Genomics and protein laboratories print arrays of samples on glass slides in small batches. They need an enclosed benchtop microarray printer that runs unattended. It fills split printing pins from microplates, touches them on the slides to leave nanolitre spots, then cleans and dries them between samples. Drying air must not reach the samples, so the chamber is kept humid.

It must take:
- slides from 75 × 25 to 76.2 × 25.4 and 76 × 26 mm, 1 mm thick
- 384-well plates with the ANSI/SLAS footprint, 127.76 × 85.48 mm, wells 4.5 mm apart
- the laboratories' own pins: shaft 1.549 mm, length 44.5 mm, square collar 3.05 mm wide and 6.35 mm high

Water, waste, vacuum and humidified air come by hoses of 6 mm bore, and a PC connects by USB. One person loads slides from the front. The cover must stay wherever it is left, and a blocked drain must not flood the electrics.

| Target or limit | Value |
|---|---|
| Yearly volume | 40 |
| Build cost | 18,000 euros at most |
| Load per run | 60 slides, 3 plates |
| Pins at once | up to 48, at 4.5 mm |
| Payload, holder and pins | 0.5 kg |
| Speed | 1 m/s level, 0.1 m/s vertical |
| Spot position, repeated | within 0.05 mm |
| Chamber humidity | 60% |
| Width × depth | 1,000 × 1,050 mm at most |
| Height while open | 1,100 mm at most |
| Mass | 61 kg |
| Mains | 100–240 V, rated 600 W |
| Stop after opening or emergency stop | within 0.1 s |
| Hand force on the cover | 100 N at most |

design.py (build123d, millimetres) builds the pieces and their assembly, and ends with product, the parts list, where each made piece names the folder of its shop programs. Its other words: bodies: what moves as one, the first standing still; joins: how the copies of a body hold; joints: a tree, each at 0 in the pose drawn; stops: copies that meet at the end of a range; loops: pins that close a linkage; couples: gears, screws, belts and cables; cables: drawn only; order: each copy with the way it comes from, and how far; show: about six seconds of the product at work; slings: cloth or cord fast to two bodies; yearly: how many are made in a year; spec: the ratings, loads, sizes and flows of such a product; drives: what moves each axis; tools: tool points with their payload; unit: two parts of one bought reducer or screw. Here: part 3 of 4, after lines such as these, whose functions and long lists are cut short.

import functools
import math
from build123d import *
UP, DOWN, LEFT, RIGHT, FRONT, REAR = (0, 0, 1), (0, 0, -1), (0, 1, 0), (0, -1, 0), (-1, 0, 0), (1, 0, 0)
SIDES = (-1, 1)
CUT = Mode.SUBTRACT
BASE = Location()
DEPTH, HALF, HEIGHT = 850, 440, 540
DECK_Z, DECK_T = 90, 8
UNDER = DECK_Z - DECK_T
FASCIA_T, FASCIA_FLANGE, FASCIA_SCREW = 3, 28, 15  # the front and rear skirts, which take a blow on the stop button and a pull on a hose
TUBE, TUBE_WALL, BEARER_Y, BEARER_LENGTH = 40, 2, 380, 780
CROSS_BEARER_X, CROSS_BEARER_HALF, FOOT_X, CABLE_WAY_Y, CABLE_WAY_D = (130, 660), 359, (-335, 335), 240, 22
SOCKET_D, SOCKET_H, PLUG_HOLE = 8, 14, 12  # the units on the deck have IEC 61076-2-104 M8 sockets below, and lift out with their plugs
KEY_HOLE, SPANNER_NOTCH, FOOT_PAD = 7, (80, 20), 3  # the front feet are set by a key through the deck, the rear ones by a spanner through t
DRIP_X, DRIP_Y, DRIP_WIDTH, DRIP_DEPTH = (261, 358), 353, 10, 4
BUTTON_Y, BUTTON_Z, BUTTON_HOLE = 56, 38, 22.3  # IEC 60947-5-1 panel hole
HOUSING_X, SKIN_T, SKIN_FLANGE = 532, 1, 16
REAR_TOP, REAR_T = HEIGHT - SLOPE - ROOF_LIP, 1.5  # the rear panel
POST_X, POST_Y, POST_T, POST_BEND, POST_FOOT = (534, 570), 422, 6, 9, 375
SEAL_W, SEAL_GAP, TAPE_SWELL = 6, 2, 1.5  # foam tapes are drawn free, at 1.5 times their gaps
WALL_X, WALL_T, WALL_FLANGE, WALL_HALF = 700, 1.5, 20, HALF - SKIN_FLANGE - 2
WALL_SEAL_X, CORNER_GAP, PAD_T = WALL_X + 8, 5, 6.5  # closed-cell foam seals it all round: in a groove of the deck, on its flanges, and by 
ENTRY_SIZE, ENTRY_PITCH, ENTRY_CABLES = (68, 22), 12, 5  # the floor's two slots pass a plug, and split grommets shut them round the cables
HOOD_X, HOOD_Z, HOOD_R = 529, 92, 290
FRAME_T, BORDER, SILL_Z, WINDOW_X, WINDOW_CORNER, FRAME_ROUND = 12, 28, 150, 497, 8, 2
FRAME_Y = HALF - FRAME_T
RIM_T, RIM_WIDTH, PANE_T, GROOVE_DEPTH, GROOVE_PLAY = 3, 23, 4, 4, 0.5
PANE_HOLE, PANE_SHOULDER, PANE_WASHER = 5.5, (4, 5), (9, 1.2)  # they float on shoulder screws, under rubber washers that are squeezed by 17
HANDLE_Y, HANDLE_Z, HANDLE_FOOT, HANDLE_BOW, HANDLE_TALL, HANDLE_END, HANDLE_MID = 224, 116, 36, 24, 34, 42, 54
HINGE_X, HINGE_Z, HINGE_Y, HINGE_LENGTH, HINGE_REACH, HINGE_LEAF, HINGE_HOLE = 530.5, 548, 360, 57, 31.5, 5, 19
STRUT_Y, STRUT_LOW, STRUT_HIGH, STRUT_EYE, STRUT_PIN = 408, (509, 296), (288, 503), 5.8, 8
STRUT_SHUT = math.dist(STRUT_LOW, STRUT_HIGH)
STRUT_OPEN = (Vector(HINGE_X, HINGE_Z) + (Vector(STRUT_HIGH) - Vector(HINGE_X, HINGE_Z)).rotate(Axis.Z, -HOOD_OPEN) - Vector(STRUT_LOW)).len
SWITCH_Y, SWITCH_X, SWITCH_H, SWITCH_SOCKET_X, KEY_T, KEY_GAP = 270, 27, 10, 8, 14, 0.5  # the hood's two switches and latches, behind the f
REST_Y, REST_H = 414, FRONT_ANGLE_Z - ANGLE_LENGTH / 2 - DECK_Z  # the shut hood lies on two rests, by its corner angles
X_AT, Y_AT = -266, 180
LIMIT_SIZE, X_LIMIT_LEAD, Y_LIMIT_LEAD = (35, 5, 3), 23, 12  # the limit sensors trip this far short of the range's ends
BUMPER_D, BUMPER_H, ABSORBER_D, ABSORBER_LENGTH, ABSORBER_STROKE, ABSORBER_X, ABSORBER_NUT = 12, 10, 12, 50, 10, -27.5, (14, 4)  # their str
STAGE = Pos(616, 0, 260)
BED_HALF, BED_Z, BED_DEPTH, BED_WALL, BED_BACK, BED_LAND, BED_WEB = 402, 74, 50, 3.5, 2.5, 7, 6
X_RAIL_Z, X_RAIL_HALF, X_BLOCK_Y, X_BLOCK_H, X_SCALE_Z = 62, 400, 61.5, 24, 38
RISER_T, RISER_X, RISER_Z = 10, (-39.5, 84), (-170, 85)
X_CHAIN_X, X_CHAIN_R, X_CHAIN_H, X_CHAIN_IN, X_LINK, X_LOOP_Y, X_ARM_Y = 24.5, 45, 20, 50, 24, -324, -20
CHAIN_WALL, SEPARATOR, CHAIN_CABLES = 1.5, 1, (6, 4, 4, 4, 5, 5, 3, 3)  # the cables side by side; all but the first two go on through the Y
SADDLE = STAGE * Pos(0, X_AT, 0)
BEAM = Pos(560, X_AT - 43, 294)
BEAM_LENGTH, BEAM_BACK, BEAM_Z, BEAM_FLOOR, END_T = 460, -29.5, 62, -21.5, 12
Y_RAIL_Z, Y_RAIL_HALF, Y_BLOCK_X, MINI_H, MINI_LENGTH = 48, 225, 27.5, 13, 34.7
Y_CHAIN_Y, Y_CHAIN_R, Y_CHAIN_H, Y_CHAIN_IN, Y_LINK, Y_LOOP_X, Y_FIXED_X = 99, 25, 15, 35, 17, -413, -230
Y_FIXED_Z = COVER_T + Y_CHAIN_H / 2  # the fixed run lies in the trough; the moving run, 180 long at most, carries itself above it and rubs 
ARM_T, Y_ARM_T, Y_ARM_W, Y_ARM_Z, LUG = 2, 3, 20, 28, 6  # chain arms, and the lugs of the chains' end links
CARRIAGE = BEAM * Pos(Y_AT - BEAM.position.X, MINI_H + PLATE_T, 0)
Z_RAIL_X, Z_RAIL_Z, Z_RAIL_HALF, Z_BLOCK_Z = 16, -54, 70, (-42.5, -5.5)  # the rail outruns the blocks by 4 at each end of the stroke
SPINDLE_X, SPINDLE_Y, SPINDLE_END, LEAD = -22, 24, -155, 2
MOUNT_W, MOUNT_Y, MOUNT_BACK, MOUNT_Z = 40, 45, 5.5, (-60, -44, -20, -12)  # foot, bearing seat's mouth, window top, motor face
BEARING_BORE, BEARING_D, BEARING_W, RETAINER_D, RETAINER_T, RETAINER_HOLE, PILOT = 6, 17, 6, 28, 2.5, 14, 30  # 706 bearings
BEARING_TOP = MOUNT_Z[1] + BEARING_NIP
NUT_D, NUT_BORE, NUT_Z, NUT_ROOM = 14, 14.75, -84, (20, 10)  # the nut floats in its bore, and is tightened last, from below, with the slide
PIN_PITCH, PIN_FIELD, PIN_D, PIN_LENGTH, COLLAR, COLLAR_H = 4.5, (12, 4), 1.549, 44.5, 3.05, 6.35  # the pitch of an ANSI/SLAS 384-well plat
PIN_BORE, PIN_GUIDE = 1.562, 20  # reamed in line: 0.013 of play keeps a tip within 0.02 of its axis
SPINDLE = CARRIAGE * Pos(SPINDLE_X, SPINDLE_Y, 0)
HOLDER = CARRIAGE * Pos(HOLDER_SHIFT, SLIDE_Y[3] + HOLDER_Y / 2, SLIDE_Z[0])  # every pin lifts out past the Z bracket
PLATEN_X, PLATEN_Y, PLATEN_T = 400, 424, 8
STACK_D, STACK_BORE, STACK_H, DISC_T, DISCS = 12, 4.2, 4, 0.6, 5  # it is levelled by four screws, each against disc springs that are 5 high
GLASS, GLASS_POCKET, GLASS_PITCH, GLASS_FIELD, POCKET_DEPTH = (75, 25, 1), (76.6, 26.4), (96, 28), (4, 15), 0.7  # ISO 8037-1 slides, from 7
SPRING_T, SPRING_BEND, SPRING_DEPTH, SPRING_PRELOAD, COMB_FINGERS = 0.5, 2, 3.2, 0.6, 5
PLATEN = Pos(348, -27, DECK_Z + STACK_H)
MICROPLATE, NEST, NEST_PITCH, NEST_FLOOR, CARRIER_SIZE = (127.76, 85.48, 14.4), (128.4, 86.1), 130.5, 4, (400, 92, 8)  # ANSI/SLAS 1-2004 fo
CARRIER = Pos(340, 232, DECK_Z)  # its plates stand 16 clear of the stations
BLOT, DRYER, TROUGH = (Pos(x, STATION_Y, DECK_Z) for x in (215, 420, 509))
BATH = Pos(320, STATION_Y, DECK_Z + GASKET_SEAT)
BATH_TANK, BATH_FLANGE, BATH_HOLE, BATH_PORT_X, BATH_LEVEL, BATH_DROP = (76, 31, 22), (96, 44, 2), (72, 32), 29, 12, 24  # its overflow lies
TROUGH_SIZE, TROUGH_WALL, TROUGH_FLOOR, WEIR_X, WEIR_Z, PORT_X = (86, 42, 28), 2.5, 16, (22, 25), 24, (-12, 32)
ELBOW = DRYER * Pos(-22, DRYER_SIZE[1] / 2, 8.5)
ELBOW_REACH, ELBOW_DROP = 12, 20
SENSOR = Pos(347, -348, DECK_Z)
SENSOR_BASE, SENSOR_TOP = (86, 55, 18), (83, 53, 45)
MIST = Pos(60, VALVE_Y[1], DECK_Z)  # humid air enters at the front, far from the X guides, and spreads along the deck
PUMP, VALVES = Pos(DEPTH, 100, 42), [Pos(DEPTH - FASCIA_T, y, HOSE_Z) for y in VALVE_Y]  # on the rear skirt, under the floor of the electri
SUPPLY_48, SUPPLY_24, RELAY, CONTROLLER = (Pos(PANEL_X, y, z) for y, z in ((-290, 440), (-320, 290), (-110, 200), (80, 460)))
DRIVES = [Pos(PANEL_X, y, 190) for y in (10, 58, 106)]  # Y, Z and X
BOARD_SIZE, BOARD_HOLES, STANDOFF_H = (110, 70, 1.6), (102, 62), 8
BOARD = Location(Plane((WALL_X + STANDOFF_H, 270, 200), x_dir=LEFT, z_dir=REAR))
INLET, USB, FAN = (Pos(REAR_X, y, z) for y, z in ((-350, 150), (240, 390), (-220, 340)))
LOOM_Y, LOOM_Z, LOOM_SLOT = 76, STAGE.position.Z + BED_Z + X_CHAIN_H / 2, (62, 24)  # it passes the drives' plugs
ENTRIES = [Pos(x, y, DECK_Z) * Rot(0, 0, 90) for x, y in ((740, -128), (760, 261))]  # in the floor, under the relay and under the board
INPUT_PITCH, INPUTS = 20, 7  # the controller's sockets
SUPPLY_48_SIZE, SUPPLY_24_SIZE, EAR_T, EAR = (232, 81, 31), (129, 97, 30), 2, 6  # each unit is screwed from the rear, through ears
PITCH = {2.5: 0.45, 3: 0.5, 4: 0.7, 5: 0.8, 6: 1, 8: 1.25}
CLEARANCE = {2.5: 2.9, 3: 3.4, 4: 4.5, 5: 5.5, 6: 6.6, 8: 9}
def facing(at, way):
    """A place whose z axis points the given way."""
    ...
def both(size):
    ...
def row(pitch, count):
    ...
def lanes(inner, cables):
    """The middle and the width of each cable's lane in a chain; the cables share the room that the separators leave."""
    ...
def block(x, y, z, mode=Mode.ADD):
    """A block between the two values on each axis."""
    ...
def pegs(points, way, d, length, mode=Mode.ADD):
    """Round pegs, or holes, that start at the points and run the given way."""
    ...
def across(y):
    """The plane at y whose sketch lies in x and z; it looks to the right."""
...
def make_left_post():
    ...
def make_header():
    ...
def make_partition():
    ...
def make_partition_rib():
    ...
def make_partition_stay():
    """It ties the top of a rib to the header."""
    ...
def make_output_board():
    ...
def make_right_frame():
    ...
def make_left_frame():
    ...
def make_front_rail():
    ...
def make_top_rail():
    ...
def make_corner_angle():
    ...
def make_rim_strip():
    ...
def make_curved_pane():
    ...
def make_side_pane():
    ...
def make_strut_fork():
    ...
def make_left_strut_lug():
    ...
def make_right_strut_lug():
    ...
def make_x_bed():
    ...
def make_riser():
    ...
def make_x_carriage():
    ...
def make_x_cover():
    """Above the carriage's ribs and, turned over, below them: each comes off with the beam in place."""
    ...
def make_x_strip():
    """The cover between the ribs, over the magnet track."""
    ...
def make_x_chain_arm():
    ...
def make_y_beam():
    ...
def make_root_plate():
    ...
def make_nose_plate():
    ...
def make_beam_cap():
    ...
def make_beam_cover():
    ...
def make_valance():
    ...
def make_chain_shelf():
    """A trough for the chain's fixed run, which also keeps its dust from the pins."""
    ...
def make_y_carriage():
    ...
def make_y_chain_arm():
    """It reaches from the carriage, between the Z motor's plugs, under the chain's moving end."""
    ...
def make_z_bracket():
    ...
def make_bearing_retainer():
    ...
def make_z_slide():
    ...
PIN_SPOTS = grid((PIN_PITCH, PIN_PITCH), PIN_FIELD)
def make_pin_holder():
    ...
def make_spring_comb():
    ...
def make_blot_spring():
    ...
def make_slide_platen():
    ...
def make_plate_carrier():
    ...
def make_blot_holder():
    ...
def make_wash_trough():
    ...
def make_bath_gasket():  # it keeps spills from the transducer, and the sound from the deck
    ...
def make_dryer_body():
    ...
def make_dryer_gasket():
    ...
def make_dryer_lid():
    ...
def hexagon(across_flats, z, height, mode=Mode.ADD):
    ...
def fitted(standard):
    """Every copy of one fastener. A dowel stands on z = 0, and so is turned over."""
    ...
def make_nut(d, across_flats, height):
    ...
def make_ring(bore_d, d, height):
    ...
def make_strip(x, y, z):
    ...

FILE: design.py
def turned(*profile):
    """A round piece about z, from the corners (r, z) of its section."""
    with BuildPart() as piece:
        with BuildSketch(Plane.XZ):
            Polygon(*profile, align=None)
        revolve(axis=Axis.Z)
    return piece.part


# Bought units of the plinth and the hood

FOOT_H = UNDER - TUBE


@functools.cache
def make_levelling_foot():
    with BuildPart() as foot:
        add(turned((0, FOOT_PAD - FOOT_H), (20, FOOT_PAD - FOOT_H), (20, 5 - FOOT_H), (6, 12 - FOOT_H), (4, 12 - FOOT_H), (4, 22), (0, 22)))
        hexagon(13, 12 - FOOT_H, 5)
        hexagon(4, 17, 5, CUT)
    return foot.part


@functools.cache
def make_blanking_plug():
    r = KEY_HOLE / 2
    return turned((0, -DECK_T + 1), (r - 0.5, -DECK_T + 1), (r + 0.15, -DECK_T + 2), (r + 0.15, 0), (r + 1.5, 0), (r + 1, 1), (0, 1))


@functools.cache
def make_rivet_nut():
    return turned((4, -1.5), (7.5, -1.5), (7.5, 0), (5.5, 0), (5.5, 13), (4, 13))


def hinge_leaf(way, knuckles, screws):
    low, barrel = HEIGHT - HINGE_Z, 6.5
    with BuildPart() as leaf:
        with BuildSketch(Plane.XY.offset(low)):
            with Locations((way * (HINGE_REACH + 7) / 2, 0)):
                RectangleRounded(HINGE_REACH - 7, HINGE_LENGTH, 4)
        extrude(amount=HINGE_LEAF)
        fillet(leaf.faces().sort_by(Axis.Z)[-1].edges(), 1.5)
        for y0, y1 in knuckles:
            with BuildSketch(across(y1)):
                Circle(barrel)
                reach, high, shoulder = (HINGE_REACH - 4, LEAF_Z + 3, (1.5, 6.3)) if way > 0 else (13, LEAF_Z, (-4.5, 4.5))  # the roof leaf has long cheeks
                Polygon((0, -barrel), (way * 7, low), (way * reach, low), (way * reach, high), shoulder, align=None)
            extrude(amount=y1 - y0)
        if way > 0:
            pegs([(0, -HINGE_LENGTH / 2, 0)], LEFT, 6, HINGE_LENGTH)
            pegs([(0, -HINGE_LENGTH / 2 - 1.5, 0)], LEFT, 2 * barrel - 1, 1.5)  # the barrel's end caps
            pegs([(0, HINGE_LENGTH / 2, 0)], LEFT, 2 * barrel - 1, 1.5)
        else:
            pegs([(0, -HINGE_LENGTH / 2, 0)], LEFT, 6.1, HINGE_LENGTH, CUT)
        cleared(HINGES[0], screws)
        bore(screws.within(HINGES[0], -10), 10, 10)
    return leaf.part


@functools.cache
def make_roof_leaf():
    return hinge_leaf(1, [(-HINGE_LENGTH / 2, -20.2), (20.2, HINGE_LENGTH / 2)], roof_leaf_screws)


@functools.cache
def make_hood_leaf():
    return hinge_leaf(-1, [(-20, 20)], hood_leaf_screws)


TUBE_ENDS, GUIDE_LENGTH = (18, 270), 10  # along the gas spring, from its lower eye


def strut_eye(z, way):
    pegs([(0, -STRUT_EYE / 2, z)], LEFT, 15, STRUT_EYE)
    block(both(5), both(STRUT_EYE / 2), (z, z + way * 19))
    pegs([(0, -STRUT_EYE / 2, z)], LEFT, STRUT_PIN + 0.1, STRUT_EYE, CUT)


@functools.cache
def make_gas_spring_tube():
    low, high = TUBE_ENDS
    with BuildPart() as tube:
        add(turned((0, low), (7, low), (9, low + 2), (9, high - 14), (8.2, high - 13), (9.5, high - 12), (9.5, high - 1), (8.5, high), (4.05, high),
                   (4.05, high - GUIDE_LENGTH), (7.5, high - GUIDE_LENGTH), (7.5, low + 8), (0, low + 8)))
        with Locations((0, 0, high - 6)), PolarLocations(10.6, 4, 45):  # the dimples that hold the rod's guide
            Sphere(2, mode=CUT)
        strut_eye(0, 1)
    return tube.part


@functools.cache
def make_gas_spring_rod():
    piston, neck = TUBE_ENDS[1] - GUIDE_LENGTH - (STRUT_OPEN - STRUT_SHUT), TUBE_ENDS[1] + 3
    with BuildPart() as rod:
        add(turned((0, piston - 10), (7.45, piston - 10), (7.45, piston), (4, piston), (4, neck), (6.5, neck), (6.5, STRUT_SHUT - 3), (0, STRUT_SHUT - 3)))
        with BuildSketch(Plane.YZ):  # its end is pressed flat
            for s in SIDES:
                Polygon((s * 7, neck + 3), (s * 7, STRUT_SHUT), (s * STRUT_EYE / 2, STRUT_SHUT), (s * STRUT_EYE / 2, STRUT_SHUT - 18), align=None)
        extrude(amount=7, both=True, mode=CUT)
        strut_eye(STRUT_SHUT, -1)
    return rod.part


@functools.cache
def make_shoulder_screw():
    with BuildPart() as screw:
        add(turned((0, -11), (3, -11), (3, 0), (STRUT_PIN / 2, 0), (STRUT_PIN / 2, 6), (6.5, 6), (6.5, 11), (6, 11.5), (0, 11.5)))
        hexagon(4, 8.5, 3, CUT)
    return screw.part


def make_handle():
    """An oval bow that blends into two round feet."""
    with BuildPart() as handle:
        with BuildLine() as bow:
            ThreePointArc((-HANDLE_END, -HANDLE_Y), (-HANDLE_MID, 0), (-HANDLE_END, HANDLE_Y))
        with BuildSketch(Plane(bow.line @ 0, x_dir=UP, z_dir=bow.line % 0)):
            Ellipse(HANDLE_TALL / 2, HANDLE_BOW / 2)
        sweep()
        foot, end = HANDLE_FOOT / 2, HANDLE_END + HANDLE_BOW / 2 + 2
        with BuildSketch() as section:
            Polygon((0, 0), (-end, 0), (-end, foot), (0, foot), align=None)
            fillet(section.vertices().group_by(Axis.X)[0].sort_by(Axis.Y)[-1], foot - 3)
        post = revolve(axis=Axis.X, mode=Mode.PRIVATE)
        with Locations(*((0, y) for y in both(HANDLE_Y))):
            add(post)
        threaded(Pos(0, 0, HANDLE_Z), handle_screws)
    return handle.part


def make_stop_button():
    """Its legend plate has a raised rim, and its collar is ribbed."""
    ribs = [corner for z in (5, 7.5) for corner in ((15, z), (14.3, z + 0.5), (15, z + 1))]
    return turned((0, -48), (10.5, -48), (10.5, -16), (11, -16), (11, 0), (30, 0), (30, 2.2), (28.5, 2.2), (28, 1.5), (17, 1.5), (17, 4), (15, 4), *ribs, (15, 9.3), (14, 10), (9.05, 10), (9.05, 0), (0, 0))


def make_stop_mushroom():
    with BuildPart() as mushroom:
        add(turned((0, 4), (9, 4), (9, 14), (14, 14), (15, 16), (15, 34), (0, 35)))
        fillet(mushroom.edges().filter_by(GeomType.CIRCLE).group_by(Axis.Z)[-1], 3)
    return mushroom.part


def make_start_button():
    return turned((0, -40), (10.5, -40), (10.5, -16), (11, -16), (11, 0), (14.5, 0), (14.5, 2.5), (13, 4), (10.05, 4), (10.05, -3), (0, -3))


def make_start_cap():
    return turned((0, -1), (10, -1), (10, 4.5), (9, 5.5), (0, 6))


def make_humidity_sensor():
    (length, width, base), (top_length, top_width, height) = SENSOR_BASE, SENSOR_TOP
    with BuildPart() as sensor:
        with BuildSketch():
            RectangleRounded(length, width, 3)
            with Locations((3 - length / 2, 0)):  # its front end is bowed
                Ellipse(6, width / 2 - 1)
        extrude(amount=base)
        with BuildSketch(Plane.XY.offset(base)):
            RectangleRounded(top_length, top_width, 2.5)
        extrude(amount=height - base, taper=1.5)
        fillet(sensor.faces().sort_by(Axis.Z)[-1].edges(), 1)
        block(both(top_length / 2 - 3), both(top_width / 2 - 3), (base, height - 3), CUT)
        block(both(top_length / 2 - 4), both(top_width / 2 - 4), (height - 0.4, height), CUT)
        with Locations(*((x, 0, base + 10.5) for x in row(6.8, 10))):
            Box(2.8, width, 17, mode=CUT)
        with Locations(*((0, y, base + 10.5) for y in row(6.8, 5))):
            Box(length, 2.8, 17, mode=CUT)
        pegs([(-length / 2 - 3, 0, 5)], REAR, 6, 3, CUT)
        pegs([(-length / 2, 0, 5)], FRONT, 4.5, 1.5)  # the head of its cover's screw
        pegs([(0, 0, 0)], DOWN, SOCKET_D, SOCKET_H)
        threaded(SENSOR, sensor_screws)
    return sensor.part


@functools.cache
def make_hood_switch():
    with BuildPart() as switch:
        with BuildSketch():
            RectangleRounded(30, 60, 2)
        extrude(amount=SWITCH_H)
        pegs([(SWITCH_SOCKET_X, 0, 0)], DOWN, SOCKET_D, SOCKET_H)
        cleared(SWITCHES[0], switch_screws)
    return switch.part


@functools.cache
def make_switch_key():
    with BuildPart() as key:
        block((0, KEY_T), both(18), (0, 12))
        cleared(SWITCH_KEYS[0], switch_key_screws)
    return key.part


# Bought units of the axes

def guide_rail(guide, half, holes, screws):
    width, height, sunk = guide["rail"]
    with BuildPart() as rail:
        block(both(half), both(width / 2), (0, height))
        pegs([(-half, y, 0.7 * height) for y in both(width / 2)], REAR, 2, 2 * half, CUT)  # raceways
        pegs([(x, 0, 0) for x in holes], UP, CLEARANCE[screws.d], height, CUT)
        pegs([(x, 0, height) for x in holes], DOWN, 2 * screws.d - 0.2, sunk, CUT)
    return rail.part


def guide_block(guide, frame, screws):
    (width, height, _), (length, wide, high, clear) = guide["rail"], guide["block"]
    with BuildPart() as slider:
        block(both(length / 2), both(wide / 2 - 0.5), (clear, high - 0.5))  # end caps with their wipers
        block(both(0.33 * length), both(wide / 2), (clear, high))
        block(both(length / 2), both(width / 2 + 0.05), (0, height + 0.05), CUT)
        with Locations(*((-length / 2, y, 0.7 * height) for y in both(width / 2 + 0.05))):  # the rows of balls
            Cylinder(0.98, length, rotation=(0, 90, 0), align=(Align.CENTER, Align.CENTER, Align.MIN))
        threaded(frame, screws)
    return slider.part


def magnet_track(length, frame, screws):
    with BuildPart() as track:
        block(both(length / 2), both(TRACK_W / 2), (0, TRACK_PLATE))
        with Locations(*((x, 0, TRACK_PLATE) for x in row(12, length // 12))):
            Box(10, 36, TRACK_H - TRACK_PLATE, align=(Align.CENTER, Align.CENTER, Align.MIN))
        cleared(frame, screws)
    return track.part


def motor_coil(length, top, frame, screws):
    with BuildPart() as coil:
        block(both(length / 2), both(COIL_W / 2), (TRACK_H + AIR_GAP, top))
        chamfer(coil.edges().filter_by(Axis.Z), 2)
        threaded(frame, screws)
    return coil.part


def make_x_read_head():
    with BuildPart() as head:
        block((0, X_BLOCK_H - 1.1), both(18), (-5, 6))
        threaded(X_READER, x_reader_screws)
    return head.part


def make_y_read_head():
    with BuildPart() as head:
        block(both(18), (Y_SCALE_Y - 6 - MINI_H, 0), (-7.9, 6))
        threaded(Y_READER, y_reader_screws)
    return head.part


@functools.cache
def make_bumper():
    """A hollow barrel, which folds by half its height."""
    r = BUMPER_D / 2
    return turned((0, -7), (2, -7), (2, 0), (r - 1, 0), (r, 3), (r, BUMPER_H - 3), (r - 1, BUMPER_H), (2.5, BUMPER_H), (3.5, BUMPER_H / 2), (2.5, 2), (0, 2))


@functools.cache
def make_hood_rest():
    return turned((0, -7), (2, -7), (2, 0), (BUMPER_D / 2, 0), (BUMPER_D / 2, REST_H - 1), (BUMPER_D / 2 - 1, REST_H), (0, REST_H))


@functools.cache
def make_shock_absorber():
    nose = ABSORBER_TIP - ABSORBER_STROKE
    return turned((0, nose - ABSORBER_LENGTH), (ABSORBER_D / 2, nose - ABSORBER_LENGTH), (ABSORBER_D / 2, nose), (2, nose), (2, ABSORBER_TIP), (0, ABSORBER_TIP))


X_LANES, Y_LANES = lanes(X_CHAIN_IN, CHAIN_CABLES), lanes(Y_CHAIN_IN, CHAIN_CABLES[2:])
CHAIN_LAP, CHAIN_STUD = 6, 4  # the end links lap into their brackets, and snap in by studs


def energy_chain(lower, upper, radius, height, inner, ways):
    """A chain that bends about y through the origin; its runs reach lower and upper along +x. ways are its lanes along y."""
    pitch, ends = math.pi * radius / 5, ((lower, -radius), (upper, radius))
    with BuildPart() as chain:
        for thick, y, wide, mode in ((height, 0, inner + 2 * CHAIN_WALL, Mode.ADD), *((height - 2 * CHAIN_WALL, *way, CUT) for way in ways)):
            with BuildSketch(across(y)):
                with BuildLine():
                    Line((lower + CHAIN_LAP, -radius), (0, -radius))
                    ThreePointArc((0, -radius), (-radius, 0), (0, radius))
                    Line((0, radius), (upper + CHAIN_LAP, radius))
                trace(line_width=thick)
            extrude(amount=wide / 2, both=True, mode=mode)
        joints = [Rot(0, a, 0) * Pos(0, 0, -radius) for a in range(18, 180, 36)]
        joints += [Pos(pitch * (i + 0.5), 0, z) for end, z in ends for i in range(int(end / pitch))]
        with Locations(*joints):
            Box(pitch / 2, inner, height + 4, mode=CUT)  # the gaps between the cross bars
        for s in SIDES:
            pegs([(end + CHAIN_LAP / 2, s * inner / 2, z) for end, z in ends], (0, s, 0), CHAIN_STUD, CHAIN_WALL + 0.6)
    return chain.part


def chain_bracket(height, inner, link, hole, pitch):
    """Its screws go through lugs at its sides or, where their pitch is less than its width, through the floor of an open top."""
    with BuildPart() as bracket:
        Box(link, max(inner, pitch) + LUG, height)
        block(both(link / 2), both(inner / 2), (CHAIN_WALL - height / 2, height / 2 - CHAIN_WALL * (pitch > inner)), CUT)
        block((-link / 2, CHAIN_LAP - link / 2), both(inner / 2 + CHAIN_WALL + 0.05), both(height / 2), CUT)
        pegs([((CHAIN_LAP - link) / 2, -inner, 0)], LEFT, CHAIN_STUD + 0.1, 2 * inner, CUT)
        pegs([(0, y, -height / 2) for y in both(pitch / 2)], UP, hole, height, CUT)
    return bracket.part

X_CHAIN = STAGE * Location(Plane((X_CHAIN_X, X_LOOP_Y, BED_Z + X_CHAIN_H / 2 + X_CHAIN_R), x_dir=LEFT, z_dir=UP))
Y_CHAIN = BEAM * Pos(Y_LOOP_X, Y_CHAIN_Y, Y_FIXED_Z + Y_CHAIN_R)
X_RUNS, Y_RUNS = (-X_LOOP_Y, X_AT + X_ARM_Y - X_LINK / 2 - X_LOOP_Y), (Y_FIXED_X - Y_LINK - Y_LOOP_X, Y_MOVING_X - Y_LINK - Y_LOOP_X)
X_BRACKETS = [X_CHAIN * Pos(run + X_LINK / 2, 0, z) for run, z in zip(X_RUNS, both(X_CHAIN_R))]
Y_BRACKETS = [Y_CHAIN * Pos(run + Y_LINK / 2, 0, z) for run, z in zip(Y_RUNS, both(Y_CHAIN_R))]
MOTOR_PLUGS, MOTOR_TOP = (40, 64), 76


def make_z_motor():
    face = MOUNT_Z[3]
    with BuildPart() as motor:
        block(both(20), both(20), (face, face + 4))
        for z0, z1, size in ((face + 4, 30, 20), (30, 54, 19.5), (54, MOTOR_TOP, 19)):  # winding, brake, encoder
            with BuildSketch(Plane.XY.offset(z0)) as body:
                Rectangle(2 * size, 2 * size)
                chamfer(body.vertices(), 12.5)
            extrude(amount=z1 - z0)
        pegs([(0, 0, face)], DOWN, PILOT - 0.02, 2.5)
        for z in MOTOR_PLUGS:
            block((18, 31), both(7), (z - 6, z + 6))
        pegs([(0, 0, face - 2.5)], UP, 6.05, 14, CUT)
        pegs([(0, 0, face + 11.5)], UP, 18.5, 30, CUT)
        cleared(SPINDLE, motor_screws)
    return motor.part


def make_z_rotor():
    face = MOUNT_Z[3]
    return turned((0, face - 16), (3, face - 16), (3, face + 11.6), (9, face + 11.6), (9, face + 41.4), (0, face + 41.4))


def make_coupling():
    low = COUPLING_Z
    bellows = [p for z in (7, 9, 11) for p in ((8, low + z), (6, low + z + 0.5), (6, low + z + 1), (8, low + z + 1.5))]
    with BuildPart() as coupling:
        add(turned((2.25, low), (8, low), *bellows, (8, low + 20), (3, low + 20), (3, low + 10), (2.25, low + 10)))
        pegs([(0, 0, z) for _, z in COUPLING_HUBS], LEFT, 3, 8, CUT)
    return coupling.part


def make_ball_screw():
    seat = BEARING_TOP
    with BuildPart() as screw:
        add(turned((0, SPINDLE_END), (4, SPINDLE_END), (4, seat - 2 * BEARING_W), (BEARING_BORE / 2, seat - 2 * BEARING_W), (BEARING_BORE / 2, seat + 5), (2.25, seat + 5), (2.25, seat + 14), (0, seat + 14)))
        hexagon(3, SPINDLE_END, 4, CUT)  # a key holds it while the lock nut is tightened
    return screw.part


def make_ball_nut():
    with BuildPart() as nut:
        with BuildSketch(Plane.XY.offset(NUT_Z)):
            Circle(13.5)
            Rectangle(30, 18, mode=Mode.INTERSECT)
        extrude(amount=-4)
        pegs([(0, 0, NUT_Z)], UP, NUT_D, 16)
        pegs([(0, 0, NUT_Z - 4)], UP, 8.05, 20, CUT)
        cleared(SPINDLE, nut_screws)
    return nut.part


def make_home_switch():
    with BuildPart() as switch:
        block(both(5), (0, 4), both(13))
        block(both(5), (4, 22), both(5))
        cleared(HOME, home_screws)
    return switch.part


def make_slide_sensor():
    with BuildPart() as sensor:
        block((0, 10), both(9), (0, 26))
        pegs([(5, 0, 0)], UP, 6, 1, CUT)  # the lens
        cleared(EYE, eye_screws)
    return sensor.part


@functools.cache
def make_pin():
    with BuildPart() as pin:
        tip = COLLAR_H - PIN_LENGTH
        add(turned((0, tip), (0.07, tip), (PIN_D / 2, tip + 4), (PIN_D / 2, 0), (0, 0)))
        block(both(COLLAR / 2), both(COLLAR / 2), (0, COLLAR_H))
        block(both(0.05), both(1), (tip + 0.8, tip + 3.2), CUT)  # the sample slot
    return pin.part


@functools.cache
def make_disc_springs():
    """Discs in series, as fitted."""
    rise = STACK_H / DISCS
    with BuildPart() as stack:
        with BuildSketch(Plane.XZ):
            for i in range(DISCS):
                (a, b), z = (STACK_BORE / 2, STACK_D / 2)[::(-1) ** i], i * rise
                Polygon((a, z - 0.01 * (i > 0)), (b, z + rise - DISC_T), (b, z + rise), (a, z + DISC_T), align=None)
        revolve(axis=Axis.Z)
    return stack.part


@functools.cache
def make_microplate():
    length, width, height = MICROPLATE
    with BuildPart() as plate:
        with BuildSketch():
            RectangleRounded(length, width, 3.2)
        extrude(amount=2.5)
        with BuildSketch(Plane.XY.offset(height)) as top:
            RectangleRounded(length - 4, width - 4, 2)
        extrude(amount=2.5 - height)
        with BuildSketch(Plane.XY.offset(height)):
            with GridLocations(PIN_PITCH, PIN_PITCH, 24, 16):
                Rectangle(3.6, 3.6)
        extrude(amount=-11, mode=CUT)
    return plate.part


# Bought units of the wash circuit

PASSAGE, SPIGOT = 4.6, 6.4  # for a hose of 6 bore
BARB = [(SPIGOT / 2, -5), (SPIGOT / 2, -9), (3.6, -9), (2.9, -16), (PASSAGE / 2, -16)]


def make_ultrasonic_bath():
    """Water enters through its floor at the front, and leaves over a standpipe at the rear."""
    ports = [(x, 0, -BATH_DROP) for x in both(BATH_PORT_X)]
    with BuildPart() as bath:
        with BuildSketch():
            RectangleRounded(*BATH_FLANGE[:2], 5)
        extrude(amount=BATH_FLANGE[2])
        with BuildSketch():
            RectangleRounded(*BATH_TANK[:2], 6)
        extrude(amount=BATH_TANK[2])
        pegs([(0, 0, 0)], DOWN, 28, BATH_DROP)  # the transducer, with its generator
        with BuildSketch(Plane.XY.offset(BATH_FLANGE[2])):
            RectangleRounded(BATH_TANK[0] - 3, BATH_TANK[1] - 3, 4.5)
        extrude(amount=BATH_TANK[2], mode=CUT)
        for port, top in zip(ports, (BATH_FLANGE[2], BATH_LEVEL)):
            pegs([port], UP, SPIGOT, BATH_DROP + top)
            pegs([port], UP, PASSAGE, BATH_DROP + top, CUT)
        cleared(BATH, bath_screws)
    return bath.part


def make_diffuser():
    """A cap on the inlet's barb, closed on top."""
    with BuildPart() as cap:
        add(turned((4, 0), (10, 0), (10, 21), (9, 22), (0, 22), (0, 20), (4, 20)))
        with Locations(*(Rot(0, 0, a) * Pos(0, 0, 17) * Rot(90, 0, 0) for a in (0, 60, 120))):
            Cylinder(1.5, 20, mode=CUT)
    return cap.part


@functools.cache
def make_barb(stem=TROUGH_FLOOR):
    with BuildPart() as barb:
        hexagon(12, -5, 5)
        add(turned((PASSAGE / 2, stem), (4, stem), (4, -5), *BARB))
        pegs([(0, 0, -5)], UP, PASSAGE, 5, CUT)
    return barb.part


def make_leak_probe():
    """Its prism stands in the end of the drip groove."""
    under = DRIP_DEPTH - DECK_T
    with BuildPart() as probe:
        add(turned((0, under - SOCKET_H), (SOCKET_D / 2, under - SOCKET_H), (SOCKET_D / 2, 0), (2, 0), (0, 2)))
        hexagon(10, under - 4, 4)
    return probe.part


@functools.cache
def make_union():
    with BuildPart() as union:
        hexagon(12, 0, 5)
        add(turned(*((r, -z) for r, z in reversed(BARB)), (4, 5), (4, -10), *((r, z - 5) for r, z in BARB)))
        pegs([(0, 0, 0)], UP, PASSAGE, 5, CUT)
    return union.part


def make_elbow():
    with BuildPart() as elbow:
        pegs([(0, -8, 0)], LEFT, 8, 8)
        pegs([(0, 0, 0)], LEFT, 12, ELBOW_REACH + 6)
        pegs([(0, ELBOW_REACH, 0)], DOWN, SPIGOT, ELBOW_DROP)
        pegs([(0, -8, 0)], LEFT, PASSAGE + 0.2, ELBOW_REACH + 11, CUT)
        pegs([(0, ELBOW_REACH, 0)], DOWN, PASSAGE, ELBOW_DROP, CUT)
    return elbow.part


PUMP_PORTS, VALVE_PORT = [(-18, y, 0) for y in both(21)], (-42, 0, 0)


def make_wash_pump():
    """Its roller head stands outside, where the tube is changed."""
    with BuildPart() as pump:
        with BuildSketch(Plane.YZ):
            RectangleRounded(84, 44, 6)
        extrude(amount=3)
        pegs([(3, 0, 0)], REAR, 40, 16)
        pegs([(0, 0, 0)], FRONT, 28, 50)  # gear motor
        pegs(PUMP_PORTS, REAR, SPIGOT, -PUMP_PORTS[0][0])
        cleared(PUMP, pump_screws)
    return pump.part


@functools.cache
def make_valve():
    with BuildPart() as valve:
        block((-26, 0), both(16), both(9))
        pegs([(-13, 0, 9)], UP, 14, 4)
        block((-24, -2), both(13), (13, 45))  # solenoid
        pegs([VALVE_PORT], REAR, SPIGOT, FASCIA_T + 16 - VALVE_PORT[0])
        threaded(VALVES[0], valve_screws)
    return valve.part


# Bought units of the electrics. Each lies on the partition or the rear panel at x = 0, with its plugs and terminals.

def supply(length, width, height, frame, screws):
    with BuildPart() as unit:
        block((0, height), both(length / 2 - 10), both(width / 2))
        block((0, 6), both(length / 2), both(width / 2))
        block((0, EAR_T), both(length / 2 - 10), both(width / 2 + 2 * EAR))
        for s in SIDES:
            block((6, 20), (s * (length / 2 - 10), s * length / 2), both(width / 2 - 12))  # terminal strips
        with Locations(*((height, y, 0) for y in row(9, int(length / 9) - 5))):
            Box(3, 4, width - 24, mode=CUT)
        cleared(frame, screws)
    return unit.part


@functools.cache
def make_servo_drive():
    with BuildPart() as drive:
        block((0, 80), (-15, 8), both(58))
        with Locations(*((x, 8, 0) for x in row(8, 9))), Locations((40, 0)):  # fins
            Box(2, 8, 116, align=(Align.CENTER, Align.MIN, Align.CENTER))
        for x, z in ((28, 1), (52, 1), (28, -1), (52, -1)):  # motor and encoder plugs on top, power and bus below
            block((x - 9, x + 9), both(6), (z * 58, z * 70))
        block((80, 90), (-10, 4), both(12))  # the safety relay's plug
        block((0, EAR_T), (-15, 18), both(58 + 2 * EAR))
        cleared(DRIVES[0], drive_screws)
    return drive.part


def make_safety_relay():
    with BuildPart() as relay:
        block((0, 110), both(22.5), both(38))
        block((0, 92), both(22.5), both(50))
        with Locations(*((x, 0, z) for x in (25, 50, 75) for z in both(54))):
            Box(14, 40, 8)
        block((0, EAR_T), both(22.5 + 2 * EAR), both(15))
        cleared(RELAY, relay_screws)
    return relay.part


def make_controller():
    with BuildPart() as controller:
        block((0, EAR_T), both(72 + 2 * EAR), both(45))
        block((EAR_T, 42), both(72), both(45))
        with Locations(*((30, y, -49) for y in row(INPUT_PITCH, INPUTS))):
            Box(14, 16, 8)
        block((22, 38), (72, 82), both(8))  # USB
        cleared(CONTROLLER, controller_screws)
    return controller.part


def make_mains_inlet():
    with BuildPart() as inlet:
        with BuildSketch(Plane.YZ):
            RectangleRounded(50, 58, 6)
        extrude(amount=3)
        block((-44, 0), both(13.8), both(23.5))
        block((-14, 3), both(12), (-22, -5), CUT)
        with Locations((-9, 0, -11.5), (-9, -7, -15.5), (-9, 7, -15.5)):
            Box(12, 2, 4)
        block((3, 6), both(9), (8, 20))  # the rocker, over the fuse drawer
        cleared(INLET, inlet_screws)
    return inlet.part


def make_usb_socket():
    with BuildPart() as socket:
        block((-10 - REAR_T, -REAR_T), both(19), both(8))
        block((-30, -REAR_T), both(8), both(8))
        block((-9, 0), both(4.3), both(4), CUT)
        threaded(USB, usb_screws)
    return socket.part


def make_fan():
    with BuildPart() as fan:
        with BuildSketch(along(-REAR_T)):
            RectangleRounded(80, 80, 4)
            Circle(38, mode=CUT)
        extrude(amount=-25)
        pegs([(-4, 0, 0)], FRONT, 32, 22)
        block((-26, -23), both(39), both(2))
        with Locations(*(Rot(a * 360 / 7, 0, 0) * Pos(-13, 0, 25) * Rot(0, 0, 40) for a in range(7))):
            Box(1.2, 18, 22)
        cleared(FAN, fan_screws)
    return fan.part


@functools.cache
def make_earth_lug():
    with BuildPart() as lug:
        with BuildSketch():
            Circle(4.5)
            Rectangle(4, 12, align=(Align.CENTER, Align.MAX))
            Circle(2.15, mode=CUT)
        extrude(amount=1)
        pegs([(0, -6, 2)], RIGHT, 3.8, 7)  # the crimped barrel
    return lug.part


@functools.cache
def make_grommet(length, width, panel):
    """Edge protection in a slot or a round hole, through a wall from z = 0 to panel."""
    with BuildPart() as grommet:
        for grow, z0, z1, mode in ((0, 0, panel, Mode.ADD), (3, -1.5, 0, Mode.ADD), (3, panel, panel + 1.5, Mode.ADD), (-4, -1.5, panel + 1.5, CUT)):
            with BuildSketch(Plane.XY.offset(z0)):
                SlotOverall(length + grow, width + grow) if length > width else Circle((width + grow) / 2)
            extrude(amount=z1 - z0, mode=mode)
    return grommet.part


@functools.cache
def make_entry_grommet():
    """Its membrane has a round hole for each cable."""
    with BuildPart() as grommet:
        add(make_grommet(*ENTRY_SIZE, WALL_T))
        with BuildSketch():
            SlotOverall(*ENTRY_SIZE)
            with GridLocations(ENTRY_PITCH, 0, ENTRY_CABLES, 1):
                Circle(2.5, mode=CUT)
        extrude(amount=WALL_T)
    return grommet.part


BEARING_PLACES = [SPINDLE * Pos(0, 0, BEARING_TOP - i * BEARING_W) for i in (2, 1)]
STOP_BUTTON, START_BUTTON = (facing((0, y, BUTTON_Z), FRONT) for y in both(BUTTON_Y))
GLASS_Z = PLATEN_T - POCKET_DEPTH
LOADED = [(x + GLASS[0] / 2, y + GLASS[1] / 2) for x, y in DATUMS[2 * GLASS_FIELD[1]:3 * GLASS_FIELD[1]]]  # one row of slides is laid out
TAPE_T, JAMB_T = (TAPE_SWELL * gap for gap in (SEAL_GAP, HOUSING_X - HOOD_X))
SEAL_Y, UNDER_ROOF = HALF - FRAME_T / 2, HEIGHT - SKIN_T
PAD_SIZE = (WALL_FLANGE, HALF - SKIN_T - WALL_HALF, PAD_T)
PAD_Z = (DECK_Z + SKIN_T, UNDER_ROOF - SKIN_T - PAD_SIZE[2])

if __name__ == "__main__":
    side_bearer, cross_bearer, side_skirt, riser, angle = make_side_bearer(), make_cross_bearer(), make_side_skirt(), make_riser(), make_corner_angle()
    rim_strip, side_pane, fork, comb, x_cover = make_rim_strip(), make_side_pane(), make_strut_fork(), make_spring_comb(), make_x_cover()
    x_rail, x_block = guide_rail(GUIDE_15, X_RAIL_HALF, GUIDE_15["holes"], x_rail_screws), guide_block(GUIDE_15, X_BLOCKS[0], x_block_screws)
    y_rail, y_block = guide_rail(GUIDE_12, Y_RAIL_HALF, GUIDE_12["holes"], y_rail_screws), guide_block(GUIDE_12, Y_BLOCKS[0], y_block_screws)
    z_rail, z_block = guide_rail(GUIDE_12, Z_RAIL_HALF, Z_RAIL_HOLES, z_rail_screws), guide_block(GUIDE_12, Z_BLOCKS[0], z_block_screws)
    x_bracket, y_bracket = chain_bracket(X_CHAIN_H, X_CHAIN_IN, X_LINK, CLEARANCE[3], X_LUG_PITCH), chain_bracket(Y_CHAIN_H, Y_CHAIN_IN, Y_LINK, 3, Y_CHAIN_IN + LUG)
    x_track, wall_rib, stay = magnet_track(X_TRACK_LENGTH, X_TRACKS[0], x_track_screws[0]), make_partition_rib(), make_partition_stay()
    assembly = Compound(children=[
        BASE * make_deck(),  # Deck-1
        *[at * side_bearer for at in SIDE_BEARERS],  # Side bearer
        *[at * cross_bearer for at in CROSS_BEARERS],  # Cross bearer
        *[bearer * facing(at, REAR) * make_grommet(CABLE_WAY_D, CABLE_WAY_D, TUBE) for bearer in CROSS_BEARERS for at in CABLE_WAYS],  # Cable bush
        *[at * make_rivet_nut() for at in FEET],  # Rivet nut
        *[at * make_levelling_foot() for at in FEET],  # Levelling foot
        *[at * Pos(0, 0, -FOOT_H) * make_ring(0, 40, FOOT_PAD) for at in FEET],  # Foot pad
        *[at * Pos(0, 0, TUBE + DECK_T) * make_blanking_plug() for at in FEET[::2]],  # Blanking plug
        BASE * make_right_front_skirt(),  # Right front skirt-1
        BASE * make_left_front_skirt(),  # Left front skirt-1
        BASE * make_rear_skirt(),  # Rear skirt-1
        *[at * side_skirt for at in (BASE, Pos(DEPTH, 0, 0) * Rot(0, 0, 180))],  # Side skirt
        STOP_BUTTON * make_stop_button(),  # Stop button-1
        STOP_BUTTON * make_stop_mushroom(),  # Stop mushroom-1
        START_BUTTON * make_start_button(),  # Start button-1
        START_BUTTON * make_start_cap(),  # Start cap-1
        *[at * Pos(0, 0, -FASCIA_T - 5) * make_nut(22, 27, 5) for at in (STOP_BUTTON, START_BUTTON)],  # Button nut
        BASE * make_right_side(),  # Right side-1
        BASE * make_left_side(),  # Left side-1
        BASE * make_roof(),  # Roof-1
        BASE * make_rear_panel(),  # Rear panel-1
        BASE * make_right_post(),  # Right post-1
        BASE * make_left_post(),  # Left post-1
        BASE * make_header(),  # Header-1
        BASE * make_partition(),  # Partition-1
        *[at * wall_rib for at in WALL_RIBS],  # Partition rib
        *[at * stay for at in STAYS],  # Partition stay
        *[Pos(HOOD_X / 2, s * SEAL_Y, DECK_Z) * make_strip(HOOD_X - 4, SEAL_W, TAPE_T) for s in SIDES],  # Sill seal
        Pos(SEAL_W / 2, 0, DECK_Z) * make_strip(SEAL_W, 2 * SEAL_Y - SEAL_W, TAPE_T),  # Front seal-1
        *[Pos(HOUSING_X - JAMB_T / 2, s * SEAL_Y, DECK_Z + 4) * make_strip(JAMB_T, SEAL_W, HEIGHT - DECK_Z - 8) for s in SIDES],  # Jamb seal
        Pos(HOUSING_X - JAMB_T / 2, 0, UNDER_ROOF - SEAL_W) * make_strip(JAMB_T, 2 * POST_Y, SEAL_W),  # Head seal-1
        *[Pos(WALL_SEAL_X, s * (HALF - SKIN_T - TAPE_T / 2), PAD_Z[0] + PAD_SIZE[2]) * make_strip(SEAL_W, TAPE_T, PAD_Z[1] - PAD_Z[0] - PAD_SIZE[2]) for s in SIDES],  # Wall seal
        Pos(WALL_SEAL_X, 0, UNDER_ROOF - TAPE_T) * make_strip(SEAL_W, 2 * WALL_HALF, TAPE_T),  # Roof seal-1
        Pos(WALL_SEAL_X, 0, DECK_Z - SEAL_GAP) * make_strip(SEAL_W, 2 * EDGE_Y, TAPE_T),  # Foot seal-1
        *[Pos(WALL_SEAL_X, s * (WALL_HALF + PAD_SIZE[1] / 2), z) * make_strip(*PAD_SIZE) for s in SIDES for z in PAD_Z],  # Corner pad
        BASE * make_right_frame(),  # Right frame-1
        BASE * make_left_frame(),  # Left frame-1
        BASE * make_front_rail(),  # Front rail-1
        BASE * make_top_rail(),  # Top rail-1
        *[at * angle for at in FRONT_ANGLES + TOP_ANGLES],  # Corner angle
        *[Pos(0, s * (FRAME_Y - RIM_WIDTH / 2), 0) * rim_strip for s in SIDES],  # Rim strip
        BASE * make_curved_pane(),  # Curved pane-1
        *[Pos(0, s * (FRAME_Y - PANE_T / 2), 0) * side_pane for s in SIDES],  # Side pane
        *[at * make_ring(PANE_SHOULDER[0], *PANE_WASHER) for at in PANE_WASHERS],  # Pane washer
        Pos(0, 0, HANDLE_Z) * make_handle(),  # Handle-1
        *[at * make_roof_leaf() for at in HINGES],  # Roof leaf
        *[at * make_hood_leaf() for at in HINGES],  # Hood leaf
        *[at * fork for at in FORKS],  # Strut fork
        LUGS[0] * make_right_strut_lug(),  # Right strut lug-1
        LUGS[1] * make_left_strut_lug(),  # Left strut lug-1
        *[at * make_gas_spring_tube() for at in STRUTS],  # Gas spring tube
        *[at * make_gas_spring_rod() for at in STRUTS],  # Gas spring rod
        *[at * facing((0, LUG_FACE, 0), RIGHT) * make_shoulder_screw() for at in LUGS],  # Shoulder screw
        *[at * make_hood_switch() for at in SWITCHES],  # Hood switch
        *[at * make_switch_key() for at in SWITCH_KEYS],  # Hood switch key
        *[at * make_hood_rest() for at in RESTS],  # Hood rest
        STAGE * make_x_bed(),  # X bed-1
        *[at * riser for at in RISERS],  # Riser
        *[at * x_rail for at in X_RAILS],  # X rail
        *[at * x_block for at in X_BLOCKS],  # X block
        *[at * x_track for at in X_TRACKS],  # X magnet track
        X_COIL * motor_coil(X_COIL_LENGTH, X_COIL_TOP, X_COIL, x_coil_screws),  # X coil-1
        STAGE * facing((0, -14, X_SCALE_Z), FRONT) * make_strip(6, 660, 0.3),  # X scale-1
        X_READER * make_x_read_head(),  # X read head-1
        SADDLE * make_x_carriage(),  # X carriage-1
        *[STAGE * Rot(turn, 0, 0) * x_cover for turn in (0, 180)],  # X cover
        STAGE * make_x_strip(),  # X strip-1
        SADDLE * make_x_chain_arm(),  # X chain arm-1
        X_CHAIN * energy_chain(*X_RUNS, X_CHAIN_R, X_CHAIN_H, X_CHAIN_IN, [(-y, width) for y, width in X_LANES]),  # X energy chain-1
        *[at * x_bracket for at in X_BRACKETS],  # X chain bracket
        BEAM * make_root_plate(),  # Root plate-1
        BEAM * make_y_beam(),  # Y beam-1
        BEAM * make_nose_plate(),  # Nose plate-1
        BEAM * make_beam_cap(),  # Beam cap-1
        BEAM * make_beam_cover(),  # Beam cover-1
        BEAM * make_valance(),  # Valance-1
        BEAM * make_chain_shelf(),  # Chain shelf-1
        *[at * y_rail for at in Y_RAILS],  # Y rail
        *[at * y_block for at in Y_BLOCKS],  # Y block
        Y_TRACKS[0] * magnet_track(Y_TRACK_LENGTHS[0], Y_TRACKS[0], y_track_screws[0]),  # Y magnet track-1
        Y_TRACKS[1] * magnet_track(Y_TRACK_LENGTHS[1], Y_TRACKS[1], y_track_screws[1]),  # Y rear magnet track-1
        Y_COIL * motor_coil(Y_COIL_LENGTH, Y_COIL_TOP, Y_COIL, y_coil_screws),  # Y coil-1
        BEAM * Pos(14 - BEAM_LENGTH / 2, Y_SCALE_Y, BEAM_Z) * make_strip(400, 6, 0.3),  # Y scale-1
        Y_READER * make_y_read_head(),  # Y read head-1
        *[at * make_strip(*LIMIT_SIZE) for at in X_MAGNETS + Y_MAGNETS],  # Limit magnet
        *[at * make_shock_absorber() for at in ABSORBERS],  # Shock absorber
        *[at * Pos(0, 0, z) * make_nut(ABSORBER_D, *ABSORBER_NUT) for at in ABSORBERS for z in (0, -RISER_T - ABSORBER_NUT[1])],  # Absorber nut
        *[at * make_bumper() for at in BUMPERS],  # Bumper

        *[at * make_ring(stop_dowels.d, BUMPER_D, BUMPER_H) for at in stop_dowels.within(BASE, BUMPER_H)],  # Stop sleeve
        CARRIAGE * make_y_carriage(),  # Y carriage-1
        CARRIAGE * make_y_chain_arm(),  # Y chain arm-1
        Y_CHAIN * energy_chain(*Y_RUNS, Y_CHAIN_R, Y_CHAIN_H, Y_CHAIN_IN, Y_LANES),  # Y energy chain-1
        *[at * y_bracket for at in Y_BRACKETS],  # Y chain bracket
        Z_RAIL * z_rail,  # Z rail-1
        *[at * z_block for at in Z_BLOCKS],  # Z block
        SPINDLE * make_z_bracket(),  # Z bracket-1
        *[at * make_ring(13.5, BEARING_D, BEARING_W) for at in BEARING_PLACES],  # Bearing outer ring
        *[at * make_ring(BEARING_BORE, 9.5, BEARING_W) for at in BEARING_PLACES],  # Bearing inner ring
        SPINDLE * Pos(0, 0, BEARING_TOP) * make_bearing_retainer(),  # Bearing retainer-1
        SPINDLE * Pos(0, 0, BEARING_TOP) * make_nut(6, 10, 3),  # Spindle lock nut-1
        SPINDLE * make_ball_screw(),  # Ball screw-1
        SPINDLE * make_ball_nut(),  # Ball nut-1
        SPINDLE * make_coupling(),  # Coupling-1
        SPINDLE * make_z_motor(),  # Z motor-1
        SPINDLE * make_z_rotor(),  # Z rotor-1
        HOME * make_home_switch(),  # Home switch-1
        CARRIAGE * make_z_slide(),  # Z slide-1
        EYE * make_slide_sensor(),  # Slide sensor-1
        HOLDER * make_pin_holder(),  # Pin holder-1
        *[HOLDER * Pos(x, y, PIN_GUIDE) * make_pin() for x, y in PIN_SPOTS],  # Pin
        *[PLATEN * Pos(x, y, -STACK_H) * make_disc_springs() for x, y in STACK_SPOTS],  # Disc spring stack
        PLATEN * make_slide_platen(),  # Slide platen-1
        *[at * comb for at in COMBS],  # Spring comb
        *[PLATEN * Pos(x, y, GLASS_Z) * make_strip(*GLASS) for x, y in LOADED],  # Glass slide
        CARRIER * make_plate_carrier(),  # Plate carrier-1
        CARRIER * Pos(0, 0, NEST_FLOOR) * make_microplate(),  # Microplate-1
        BLOT * make_blot_holder(),  # Blot holder-1
        BLOT_SPRING * make_blot_spring(),  # Blot spring-1
        BLOT_SPRING * Pos(GLASS[0] / 2, GLASS[1] / 2, SPRING_DEPTH - POCKET_DEPTH) * make_strip(*GLASS),  # Blot slide-1
        BATH * make_bath_gasket(),  # Bath gasket-1
        BATH * make_ultrasonic_bath(),  # Ultrasonic bath-1
        DRYER * make_dryer_body(),  # Dryer body-1
        DRYER * make_dryer_gasket(),  # Dryer gasket-1
        DRYER * make_dryer_lid(),  # Dryer lid-1
        ELBOW * make_elbow(),  # Vacuum elbow-1
        TROUGH * make_wash_trough(),  # Wash trough-1
        *[at * make_barb() for at in BARBS],  # Hose barb
        DRAIN * Pos(0, 0, DRIP_DEPTH - DECK_T) * make_barb(DECK_T - DRIP_DEPTH),  # Drain barb-1
        LEAK_PROBE * make_leak_probe(),  # Leak probe-1
        MIST * make_diffuser(),  # Diffuser-1
        *[at * make_union() for at in UNIONS],  # Bulkhead union
        *[at * Pos(0, 0, -FASCIA_T - 4) * make_nut(8, 13, 4) for at in UNIONS],  # Union nut
        PUMP * make_wash_pump(),  # Wash pump-1
        *[at * make_valve() for at in VALVES],  # Solenoid valve
        SENSOR * make_humidity_sensor(),  # Humidity sensor-1
        SUPPLY_48 * supply(*SUPPLY_48_SIZE, SUPPLY_48, supply_48_screws),  # Motor supply-1
        SUPPLY_24 * supply(*SUPPLY_24_SIZE, SUPPLY_24, supply_24_screws),  # Logic supply-1
        RELAY * make_safety_relay(),  # Safety relay-1
        CONTROLLER * make_controller(),  # Motion controller-1
        *[at * make_servo_drive() for at in DRIVES],  # Servo drive
        *[at * make_ring(3, 4.2, STANDOFF_H) for at in STANDOFFS],  # Standoff
        BOARD * make_output_board(),  # Output board-1
        *[at * make_ring(0, 4, 10) for at, _ in EARTH_STUDS],  # Earth stud
        *[at * Pos(0, 0, sheet + 1) * make_nut(4, 7, 5) for at, sheet in EARTH_STUDS],  # Earth nut
        *[at * make_earth_lug() for at in EARTH_LUGS],  # Earth lug
        Location(Plane((WALL_X, LOOM_Y, LOOM_Z), x_dir=LEFT, z_dir=REAR)) * make_grommet(*LOOM_SLOT, WALL_T),  # Loom grommet-1
        *[at * make_entry_grommet() for at in ENTRIES],  # Entry grommet
        INLET * make_mains_inlet(),  # Mains inlet-1
        USB * make_usb_socket(),  # USB socket-1
        FAN * make_fan(),  # Fan-1
        *[at * Rot(180, 0, 0) * make_nut(4, 7, 5) for at in fan_screws.within(BASE, fan_screws.grip)],  # Fan nut
        *fitted("CLINCH M3"),  # Clinch nut M3
        *fitted("ISO2338 3x12"),  # Dowel 3x12
        *fitted("ISO2338 3x24"),  # Dowel 3x24
        *fitted("ISO2338 5x16"),  # Dowel 5x16
        *fitted("ISO2338 6x18"),  # Dowel 6x18
        *fitted("ISO2338 8x16"),  # Dowel 8x16
        *fitted("ISO4026 M3x4"),  # Set screw M3x4
        *fitted("ISO4762 M2.5x8"),  # Cap screw M2.5x8
        *fitted("ISO4762 M3x8"),  # Cap screw M3x8
        *fitted("ISO4762 M3x10"),  # Cap screw M3x10
        *fitted("ISO4762 M3x12"),  # Cap screw M3x12
        *fitted("ISO4762 M3x16"),  # Cap screw M3x16
        *fitted("ISO4762 M4x10"),  # Cap screw M4x10
        *fitted("ISO4762 M4x12"),  # Cap screw M4x12
        *fitted("ISO4762 M4x14"),  # Cap screw M4x14
        *fitted("ISO4762 M4x16"),  # Cap screw M4x16
        *fitted("ISO4762 M4x20"),  # Cap screw M4x20
        *fitted("ISO4762 M4x40"),  # Cap screw M4x40
        *fitted("ISO4762 M4x50"),  # Cap screw M4x50
        *fitted("ISO4762 M5x8"),  # Cap screw M5x8
        *fitted("ISO4762 M5x10"),  # Cap screw M5x10
        *fitted("ISO4762 M5x12"),  # Cap screw M5x12
        *fitted("ISO4762 M5x14"),  # Cap screw M5x14
        *fitted("ISO4762 M5x16"),  # Cap screw M5x16
        *fitted("ISO4762 M5x20"),  # Cap screw M5x20
        *fitted("ISO4762 M6x16"),  # Cap screw M6x16
        *fitted("ISO4762 M6x20"),  # Cap screw M6x20
        *fitted("ISO7380 M3x5"),  # Button screw M3x5
        *fitted("ISO7380 M3x6"),  # Button screw M3x6
        *fitted("ISO7380 M3x8"),  # Button screw M3x8
        *fitted("ISO7380 M3x10"),  # Button screw M3x10
        *fitted("ISO7380 M3x12"),  # Button screw M3x12
        *fitted("ISO7380 M3x14"),  # Button screw M3x14
        *fitted("ISO7380 M3x16"),  # Button screw M3x16
        *fitted("ISO7380 M3x25"),  # Button screw M3x25
        *fitted("ISO7380 M4x8"),  # Button screw M4x8
        *fitted("ISO7380 M4x10"),  # Button screw M4x10
        *fitted("ISO7380 M4x12"),  # Button screw M4x12
        *fitted("ISO7380 M4x16"),  # Button screw M4x16
        *fitted("ISO7380 M4x35"),  # Button screw M4x35
        *fitted("ISO7380 M5x12"),  # Button screw M5x12
        *fitted("ISO7380 M5x14"),  # Button screw M5x14
        *fitted("SHOULDER M3x12"),  # Pane screw M3x12
    ])


# The product

ALUMINIUM, SHEET, STAINLESS, SPRING_STEEL = "aluminium 6061-T6", "aluminium 5052-H32", "stainless steel 304", "stainless spring steel 301"
BLACK, BRIGHT, SILVER, PLINTH, POLISHED = "#1c1d20 anodised", "aluminium", "#b4b7b6 paint", "#24211f paint", "stainless steel"
MADE = {
    "Deck": (ALUMINIUM, BLACK), "Side bearer": ("aluminium 6063-T6", BRIGHT), "Cross bearer": ("aluminium 6063-T6", BRIGHT),
    "Right front skirt": (SHEET, PLINTH), "Left front skirt": (SHEET, PLINTH), "Rear skirt": (SHEET, PLINTH), "Side skirt": (SHEET, PLINTH),
    "Right side": (SHEET, SILVER), "Left side": (SHEET, SILVER), "Roof": (SHEET, SILVER), "Rear panel": (SHEET, SILVER),
    "Right post": (SHEET, BLACK), "Left post": (SHEET, BLACK), "Header": (ALUMINIUM, BRIGHT), "Partition": (SHEET, "#3a3a40 paint"), "Output board": ("FR4", "green plastic"),
    "Right frame": (ALUMINIUM, SILVER), "Left frame": (ALUMINIUM, SILVER), "Front rail": (ALUMINIUM, SILVER), "Top rail": (ALUMINIUM, SILVER),
    "Corner angle": ("aluminium 6063-T6", BRIGHT), "Rim strip": (SHEET, SILVER), "Curved pane": ("acrylic", "clear"), "Side pane": ("acrylic", "clear"),
    "Strut fork": (ALUMINIUM, BRIGHT), "Right strut lug": (ALUMINIUM, BRIGHT), "Left strut lug": (ALUMINIUM, BRIGHT),
    "X bed": ("aluminium 6063-T6", BRIGHT), "Riser": (ALUMINIUM, BLACK), "X carriage": (ALUMINIUM, BLACK), "X cover": (SHEET, "#3a3a40 paint"), "X strip": (SHEET, "#3a3a40 paint"), "X chain arm": (SHEET, BRIGHT),
    "Root plate": (ALUMINIUM, BLACK), "Y beam": (ALUMINIUM, BRIGHT), "Nose plate": (ALUMINIUM, BRIGHT), "Beam cap": ("acetal (POM)", "black plastic"),
    "Beam cover": (SHEET, "#9c958e paint"), "Valance": (SHEET, "#55565a paint"), "Chain shelf": (SHEET, BRIGHT), "Y carriage": (ALUMINIUM, BLACK), "Y chain arm": (SHEET, BRIGHT),
    "Z bracket": (ALUMINIUM, BRIGHT), "Bearing retainer": (ALUMINIUM, BRIGHT), "Z slide": (ALUMINIUM, BLACK), "Pin holder": ("brass C360", "brass"),
    "Slide platen": (ALUMINIUM, "#e4e4e2 anodised"), "Plate carrier": (ALUMINIUM, "#d2ab86 anodised"), "Blot holder": (ALUMINIUM, BLACK),
    "Dryer body": (ALUMINIUM, BLACK), "Dryer gasket": ("silicone", "white plastic"), "Dryer lid": (ALUMINIUM, BRIGHT), "Wash trough": ("PP", "#e6e6dc plastic"),
    "Spring comb": (SPRING_STEEL, POLISHED), "Blot spring": (SPRING_STEEL, POLISHED), "Bath gasket": ("silicone", "white plastic"),
    "Partition rib": (SHEET, BRIGHT), "Partition stay": (SHEET, BRIGHT),
}


def unit(name, material, finish, grams=None, threads=(), **words):
    return {"bought": name, "material": material, "finish": finish, **({"grams": grams} if grams else {}), **({"threads": list(threads)} if threads else {}), **words}


def thread(male, d, z0, z1, pitch=None):
    return {"male": male, "d": d, "pitch": pitch or PITCH[d], "from": [0, 0, z0], "to": [0, 0, z1]}


STEEL, PLASTIC = "bearing steel 100Cr6", "ABS"
STOP = "emergency stop button 22 mm, latching, 2 NC contacts 24 V 3 A, with legend plate"
START = "push button 22 mm, green, spring return, 1 NO contact 24 V 3 A"
HINGE = "adjustable torque hinge 57 x 63, 4 N m"
# The hood's weight turns it with 34 N m shut, 43 at 40 degrees and 36 open. The springs act on arms of 199, 135 and 76, with 77, 65 and 60 N each: they lift with 31, 17 and 9 N m.
# Their friction and the hinges' hold the hood low down. Higher up, in their hold range, a valve in each piston resists shutting only, so the hood stays wherever it is left
# A hand lifts it with 80 N at most, and shuts it with 70, or 75 on the seals.
GAS_SPRING = "friction gas spring 18/8, stroke 183, 60 N extended and 77 N compressed, with 80 N of friction and a 120 N hold range over the last 90 of extension"
X_GUIDE, Y_GUIDE, Z_GUIDE = "linear guide EGH15CA, rail 800, two preloaded blocks", "linear guide MGN12C, rail 450, two blocks", "linear guide MGN12C, rail 140, two blocks"
X_MOTOR, Y_MOTOR = "iron-core linear motor 48 V, 100 N at 3.5 A, 300 N at 11 A", "iron-core linear motor 48 V, 40 N at 1.8 A, 120 N at 5.5 A"
Z_MOTOR = "brushless servo motor size 40, 48 V 30 W, 0.095 N m at 1.1 A, with encoder and 24 V power-off brake"
BALL_SCREW, BEARING = "ball screw 8 x 2 with flanged nut, ends machined", "angular contact ball bearing 706, 6 x 17 x 6, sealed"
X_CABLE_CHAIN, Y_CABLE_CHAIN = (f"energy chain {size}, with snap-open bars, separators and two end brackets" for size in ("17 x 50 inside, R 45", "12 x 35 inside, R 25"))
FOOT = "levelling foot 40, M8 x 47, with hexagon, socket, locking patch and bonded NBR pad"  # at a friction of 0.7 the four hold 460 N, against the X motor's 300
READ_HEAD = "optical encoder read head 5 V, 0.5 um, with reference mark and two limit sensors"
BOUGHT = {
    "Rivet nut": unit("rivet nut M8", STAINLESS, "stainless steel", threads=[thread(False, 8, -1.5, 13)]),
    "Levelling foot": unit(FOOT, STAINLESS, "black plastic", 45, [thread(True, 8, 17 - FOOT_H, 22)]), "Foot pad": unit(FOOT, "rubber NBR", "black rubber"),
    "Blanking plug": unit("blanking plug for a hole of 7", "rubber EPDM", "black rubber"),
    "Spindle lock nut": unit("bearing lock nut M6 x 0.75, 10 across flats", STAINLESS, "stainless steel", threads=[thread(False, 6, 0, 3, 0.75)]),
    **{name: {"bought": standard, "finish": "stainless steel"} for name, standard in (("Union nut", "ISO4035 M8"), ("Earth nut", "ISO10511 M4"),
                                                                                      ("Fan nut", "ISO10511 M4"), ("Earth stud", "STUD M4x10"), ("Standoff", "STANDOFF M3x8"))},
    "Limit magnet": unit("self-adhesive limit magnet 35 x 5 x 3", "ferrite", "black plastic", 2.5),
    "Earth lug": unit("ring terminal M4, 1.5 mm2", "copper", "tin"),
    "Stop button": unit(STOP, "PA6", "#e0bd18 plastic", 35, [thread(True, 22, -16, 0, 1)]), "Stop mushroom": unit(STOP, "PA6", "#d8283c plastic", 10),
    "Start button": unit(START, "PA6", "black plastic", 20, [thread(True, 22, -16, 0, 1)]), "Start cap": unit(START, "PA6", "#4fa02c plastic", 2),
    "Button nut": unit("panel nut M22 x 1", "PA6", "black plastic", threads=[thread(False, 22, 0, 5, 1)]),
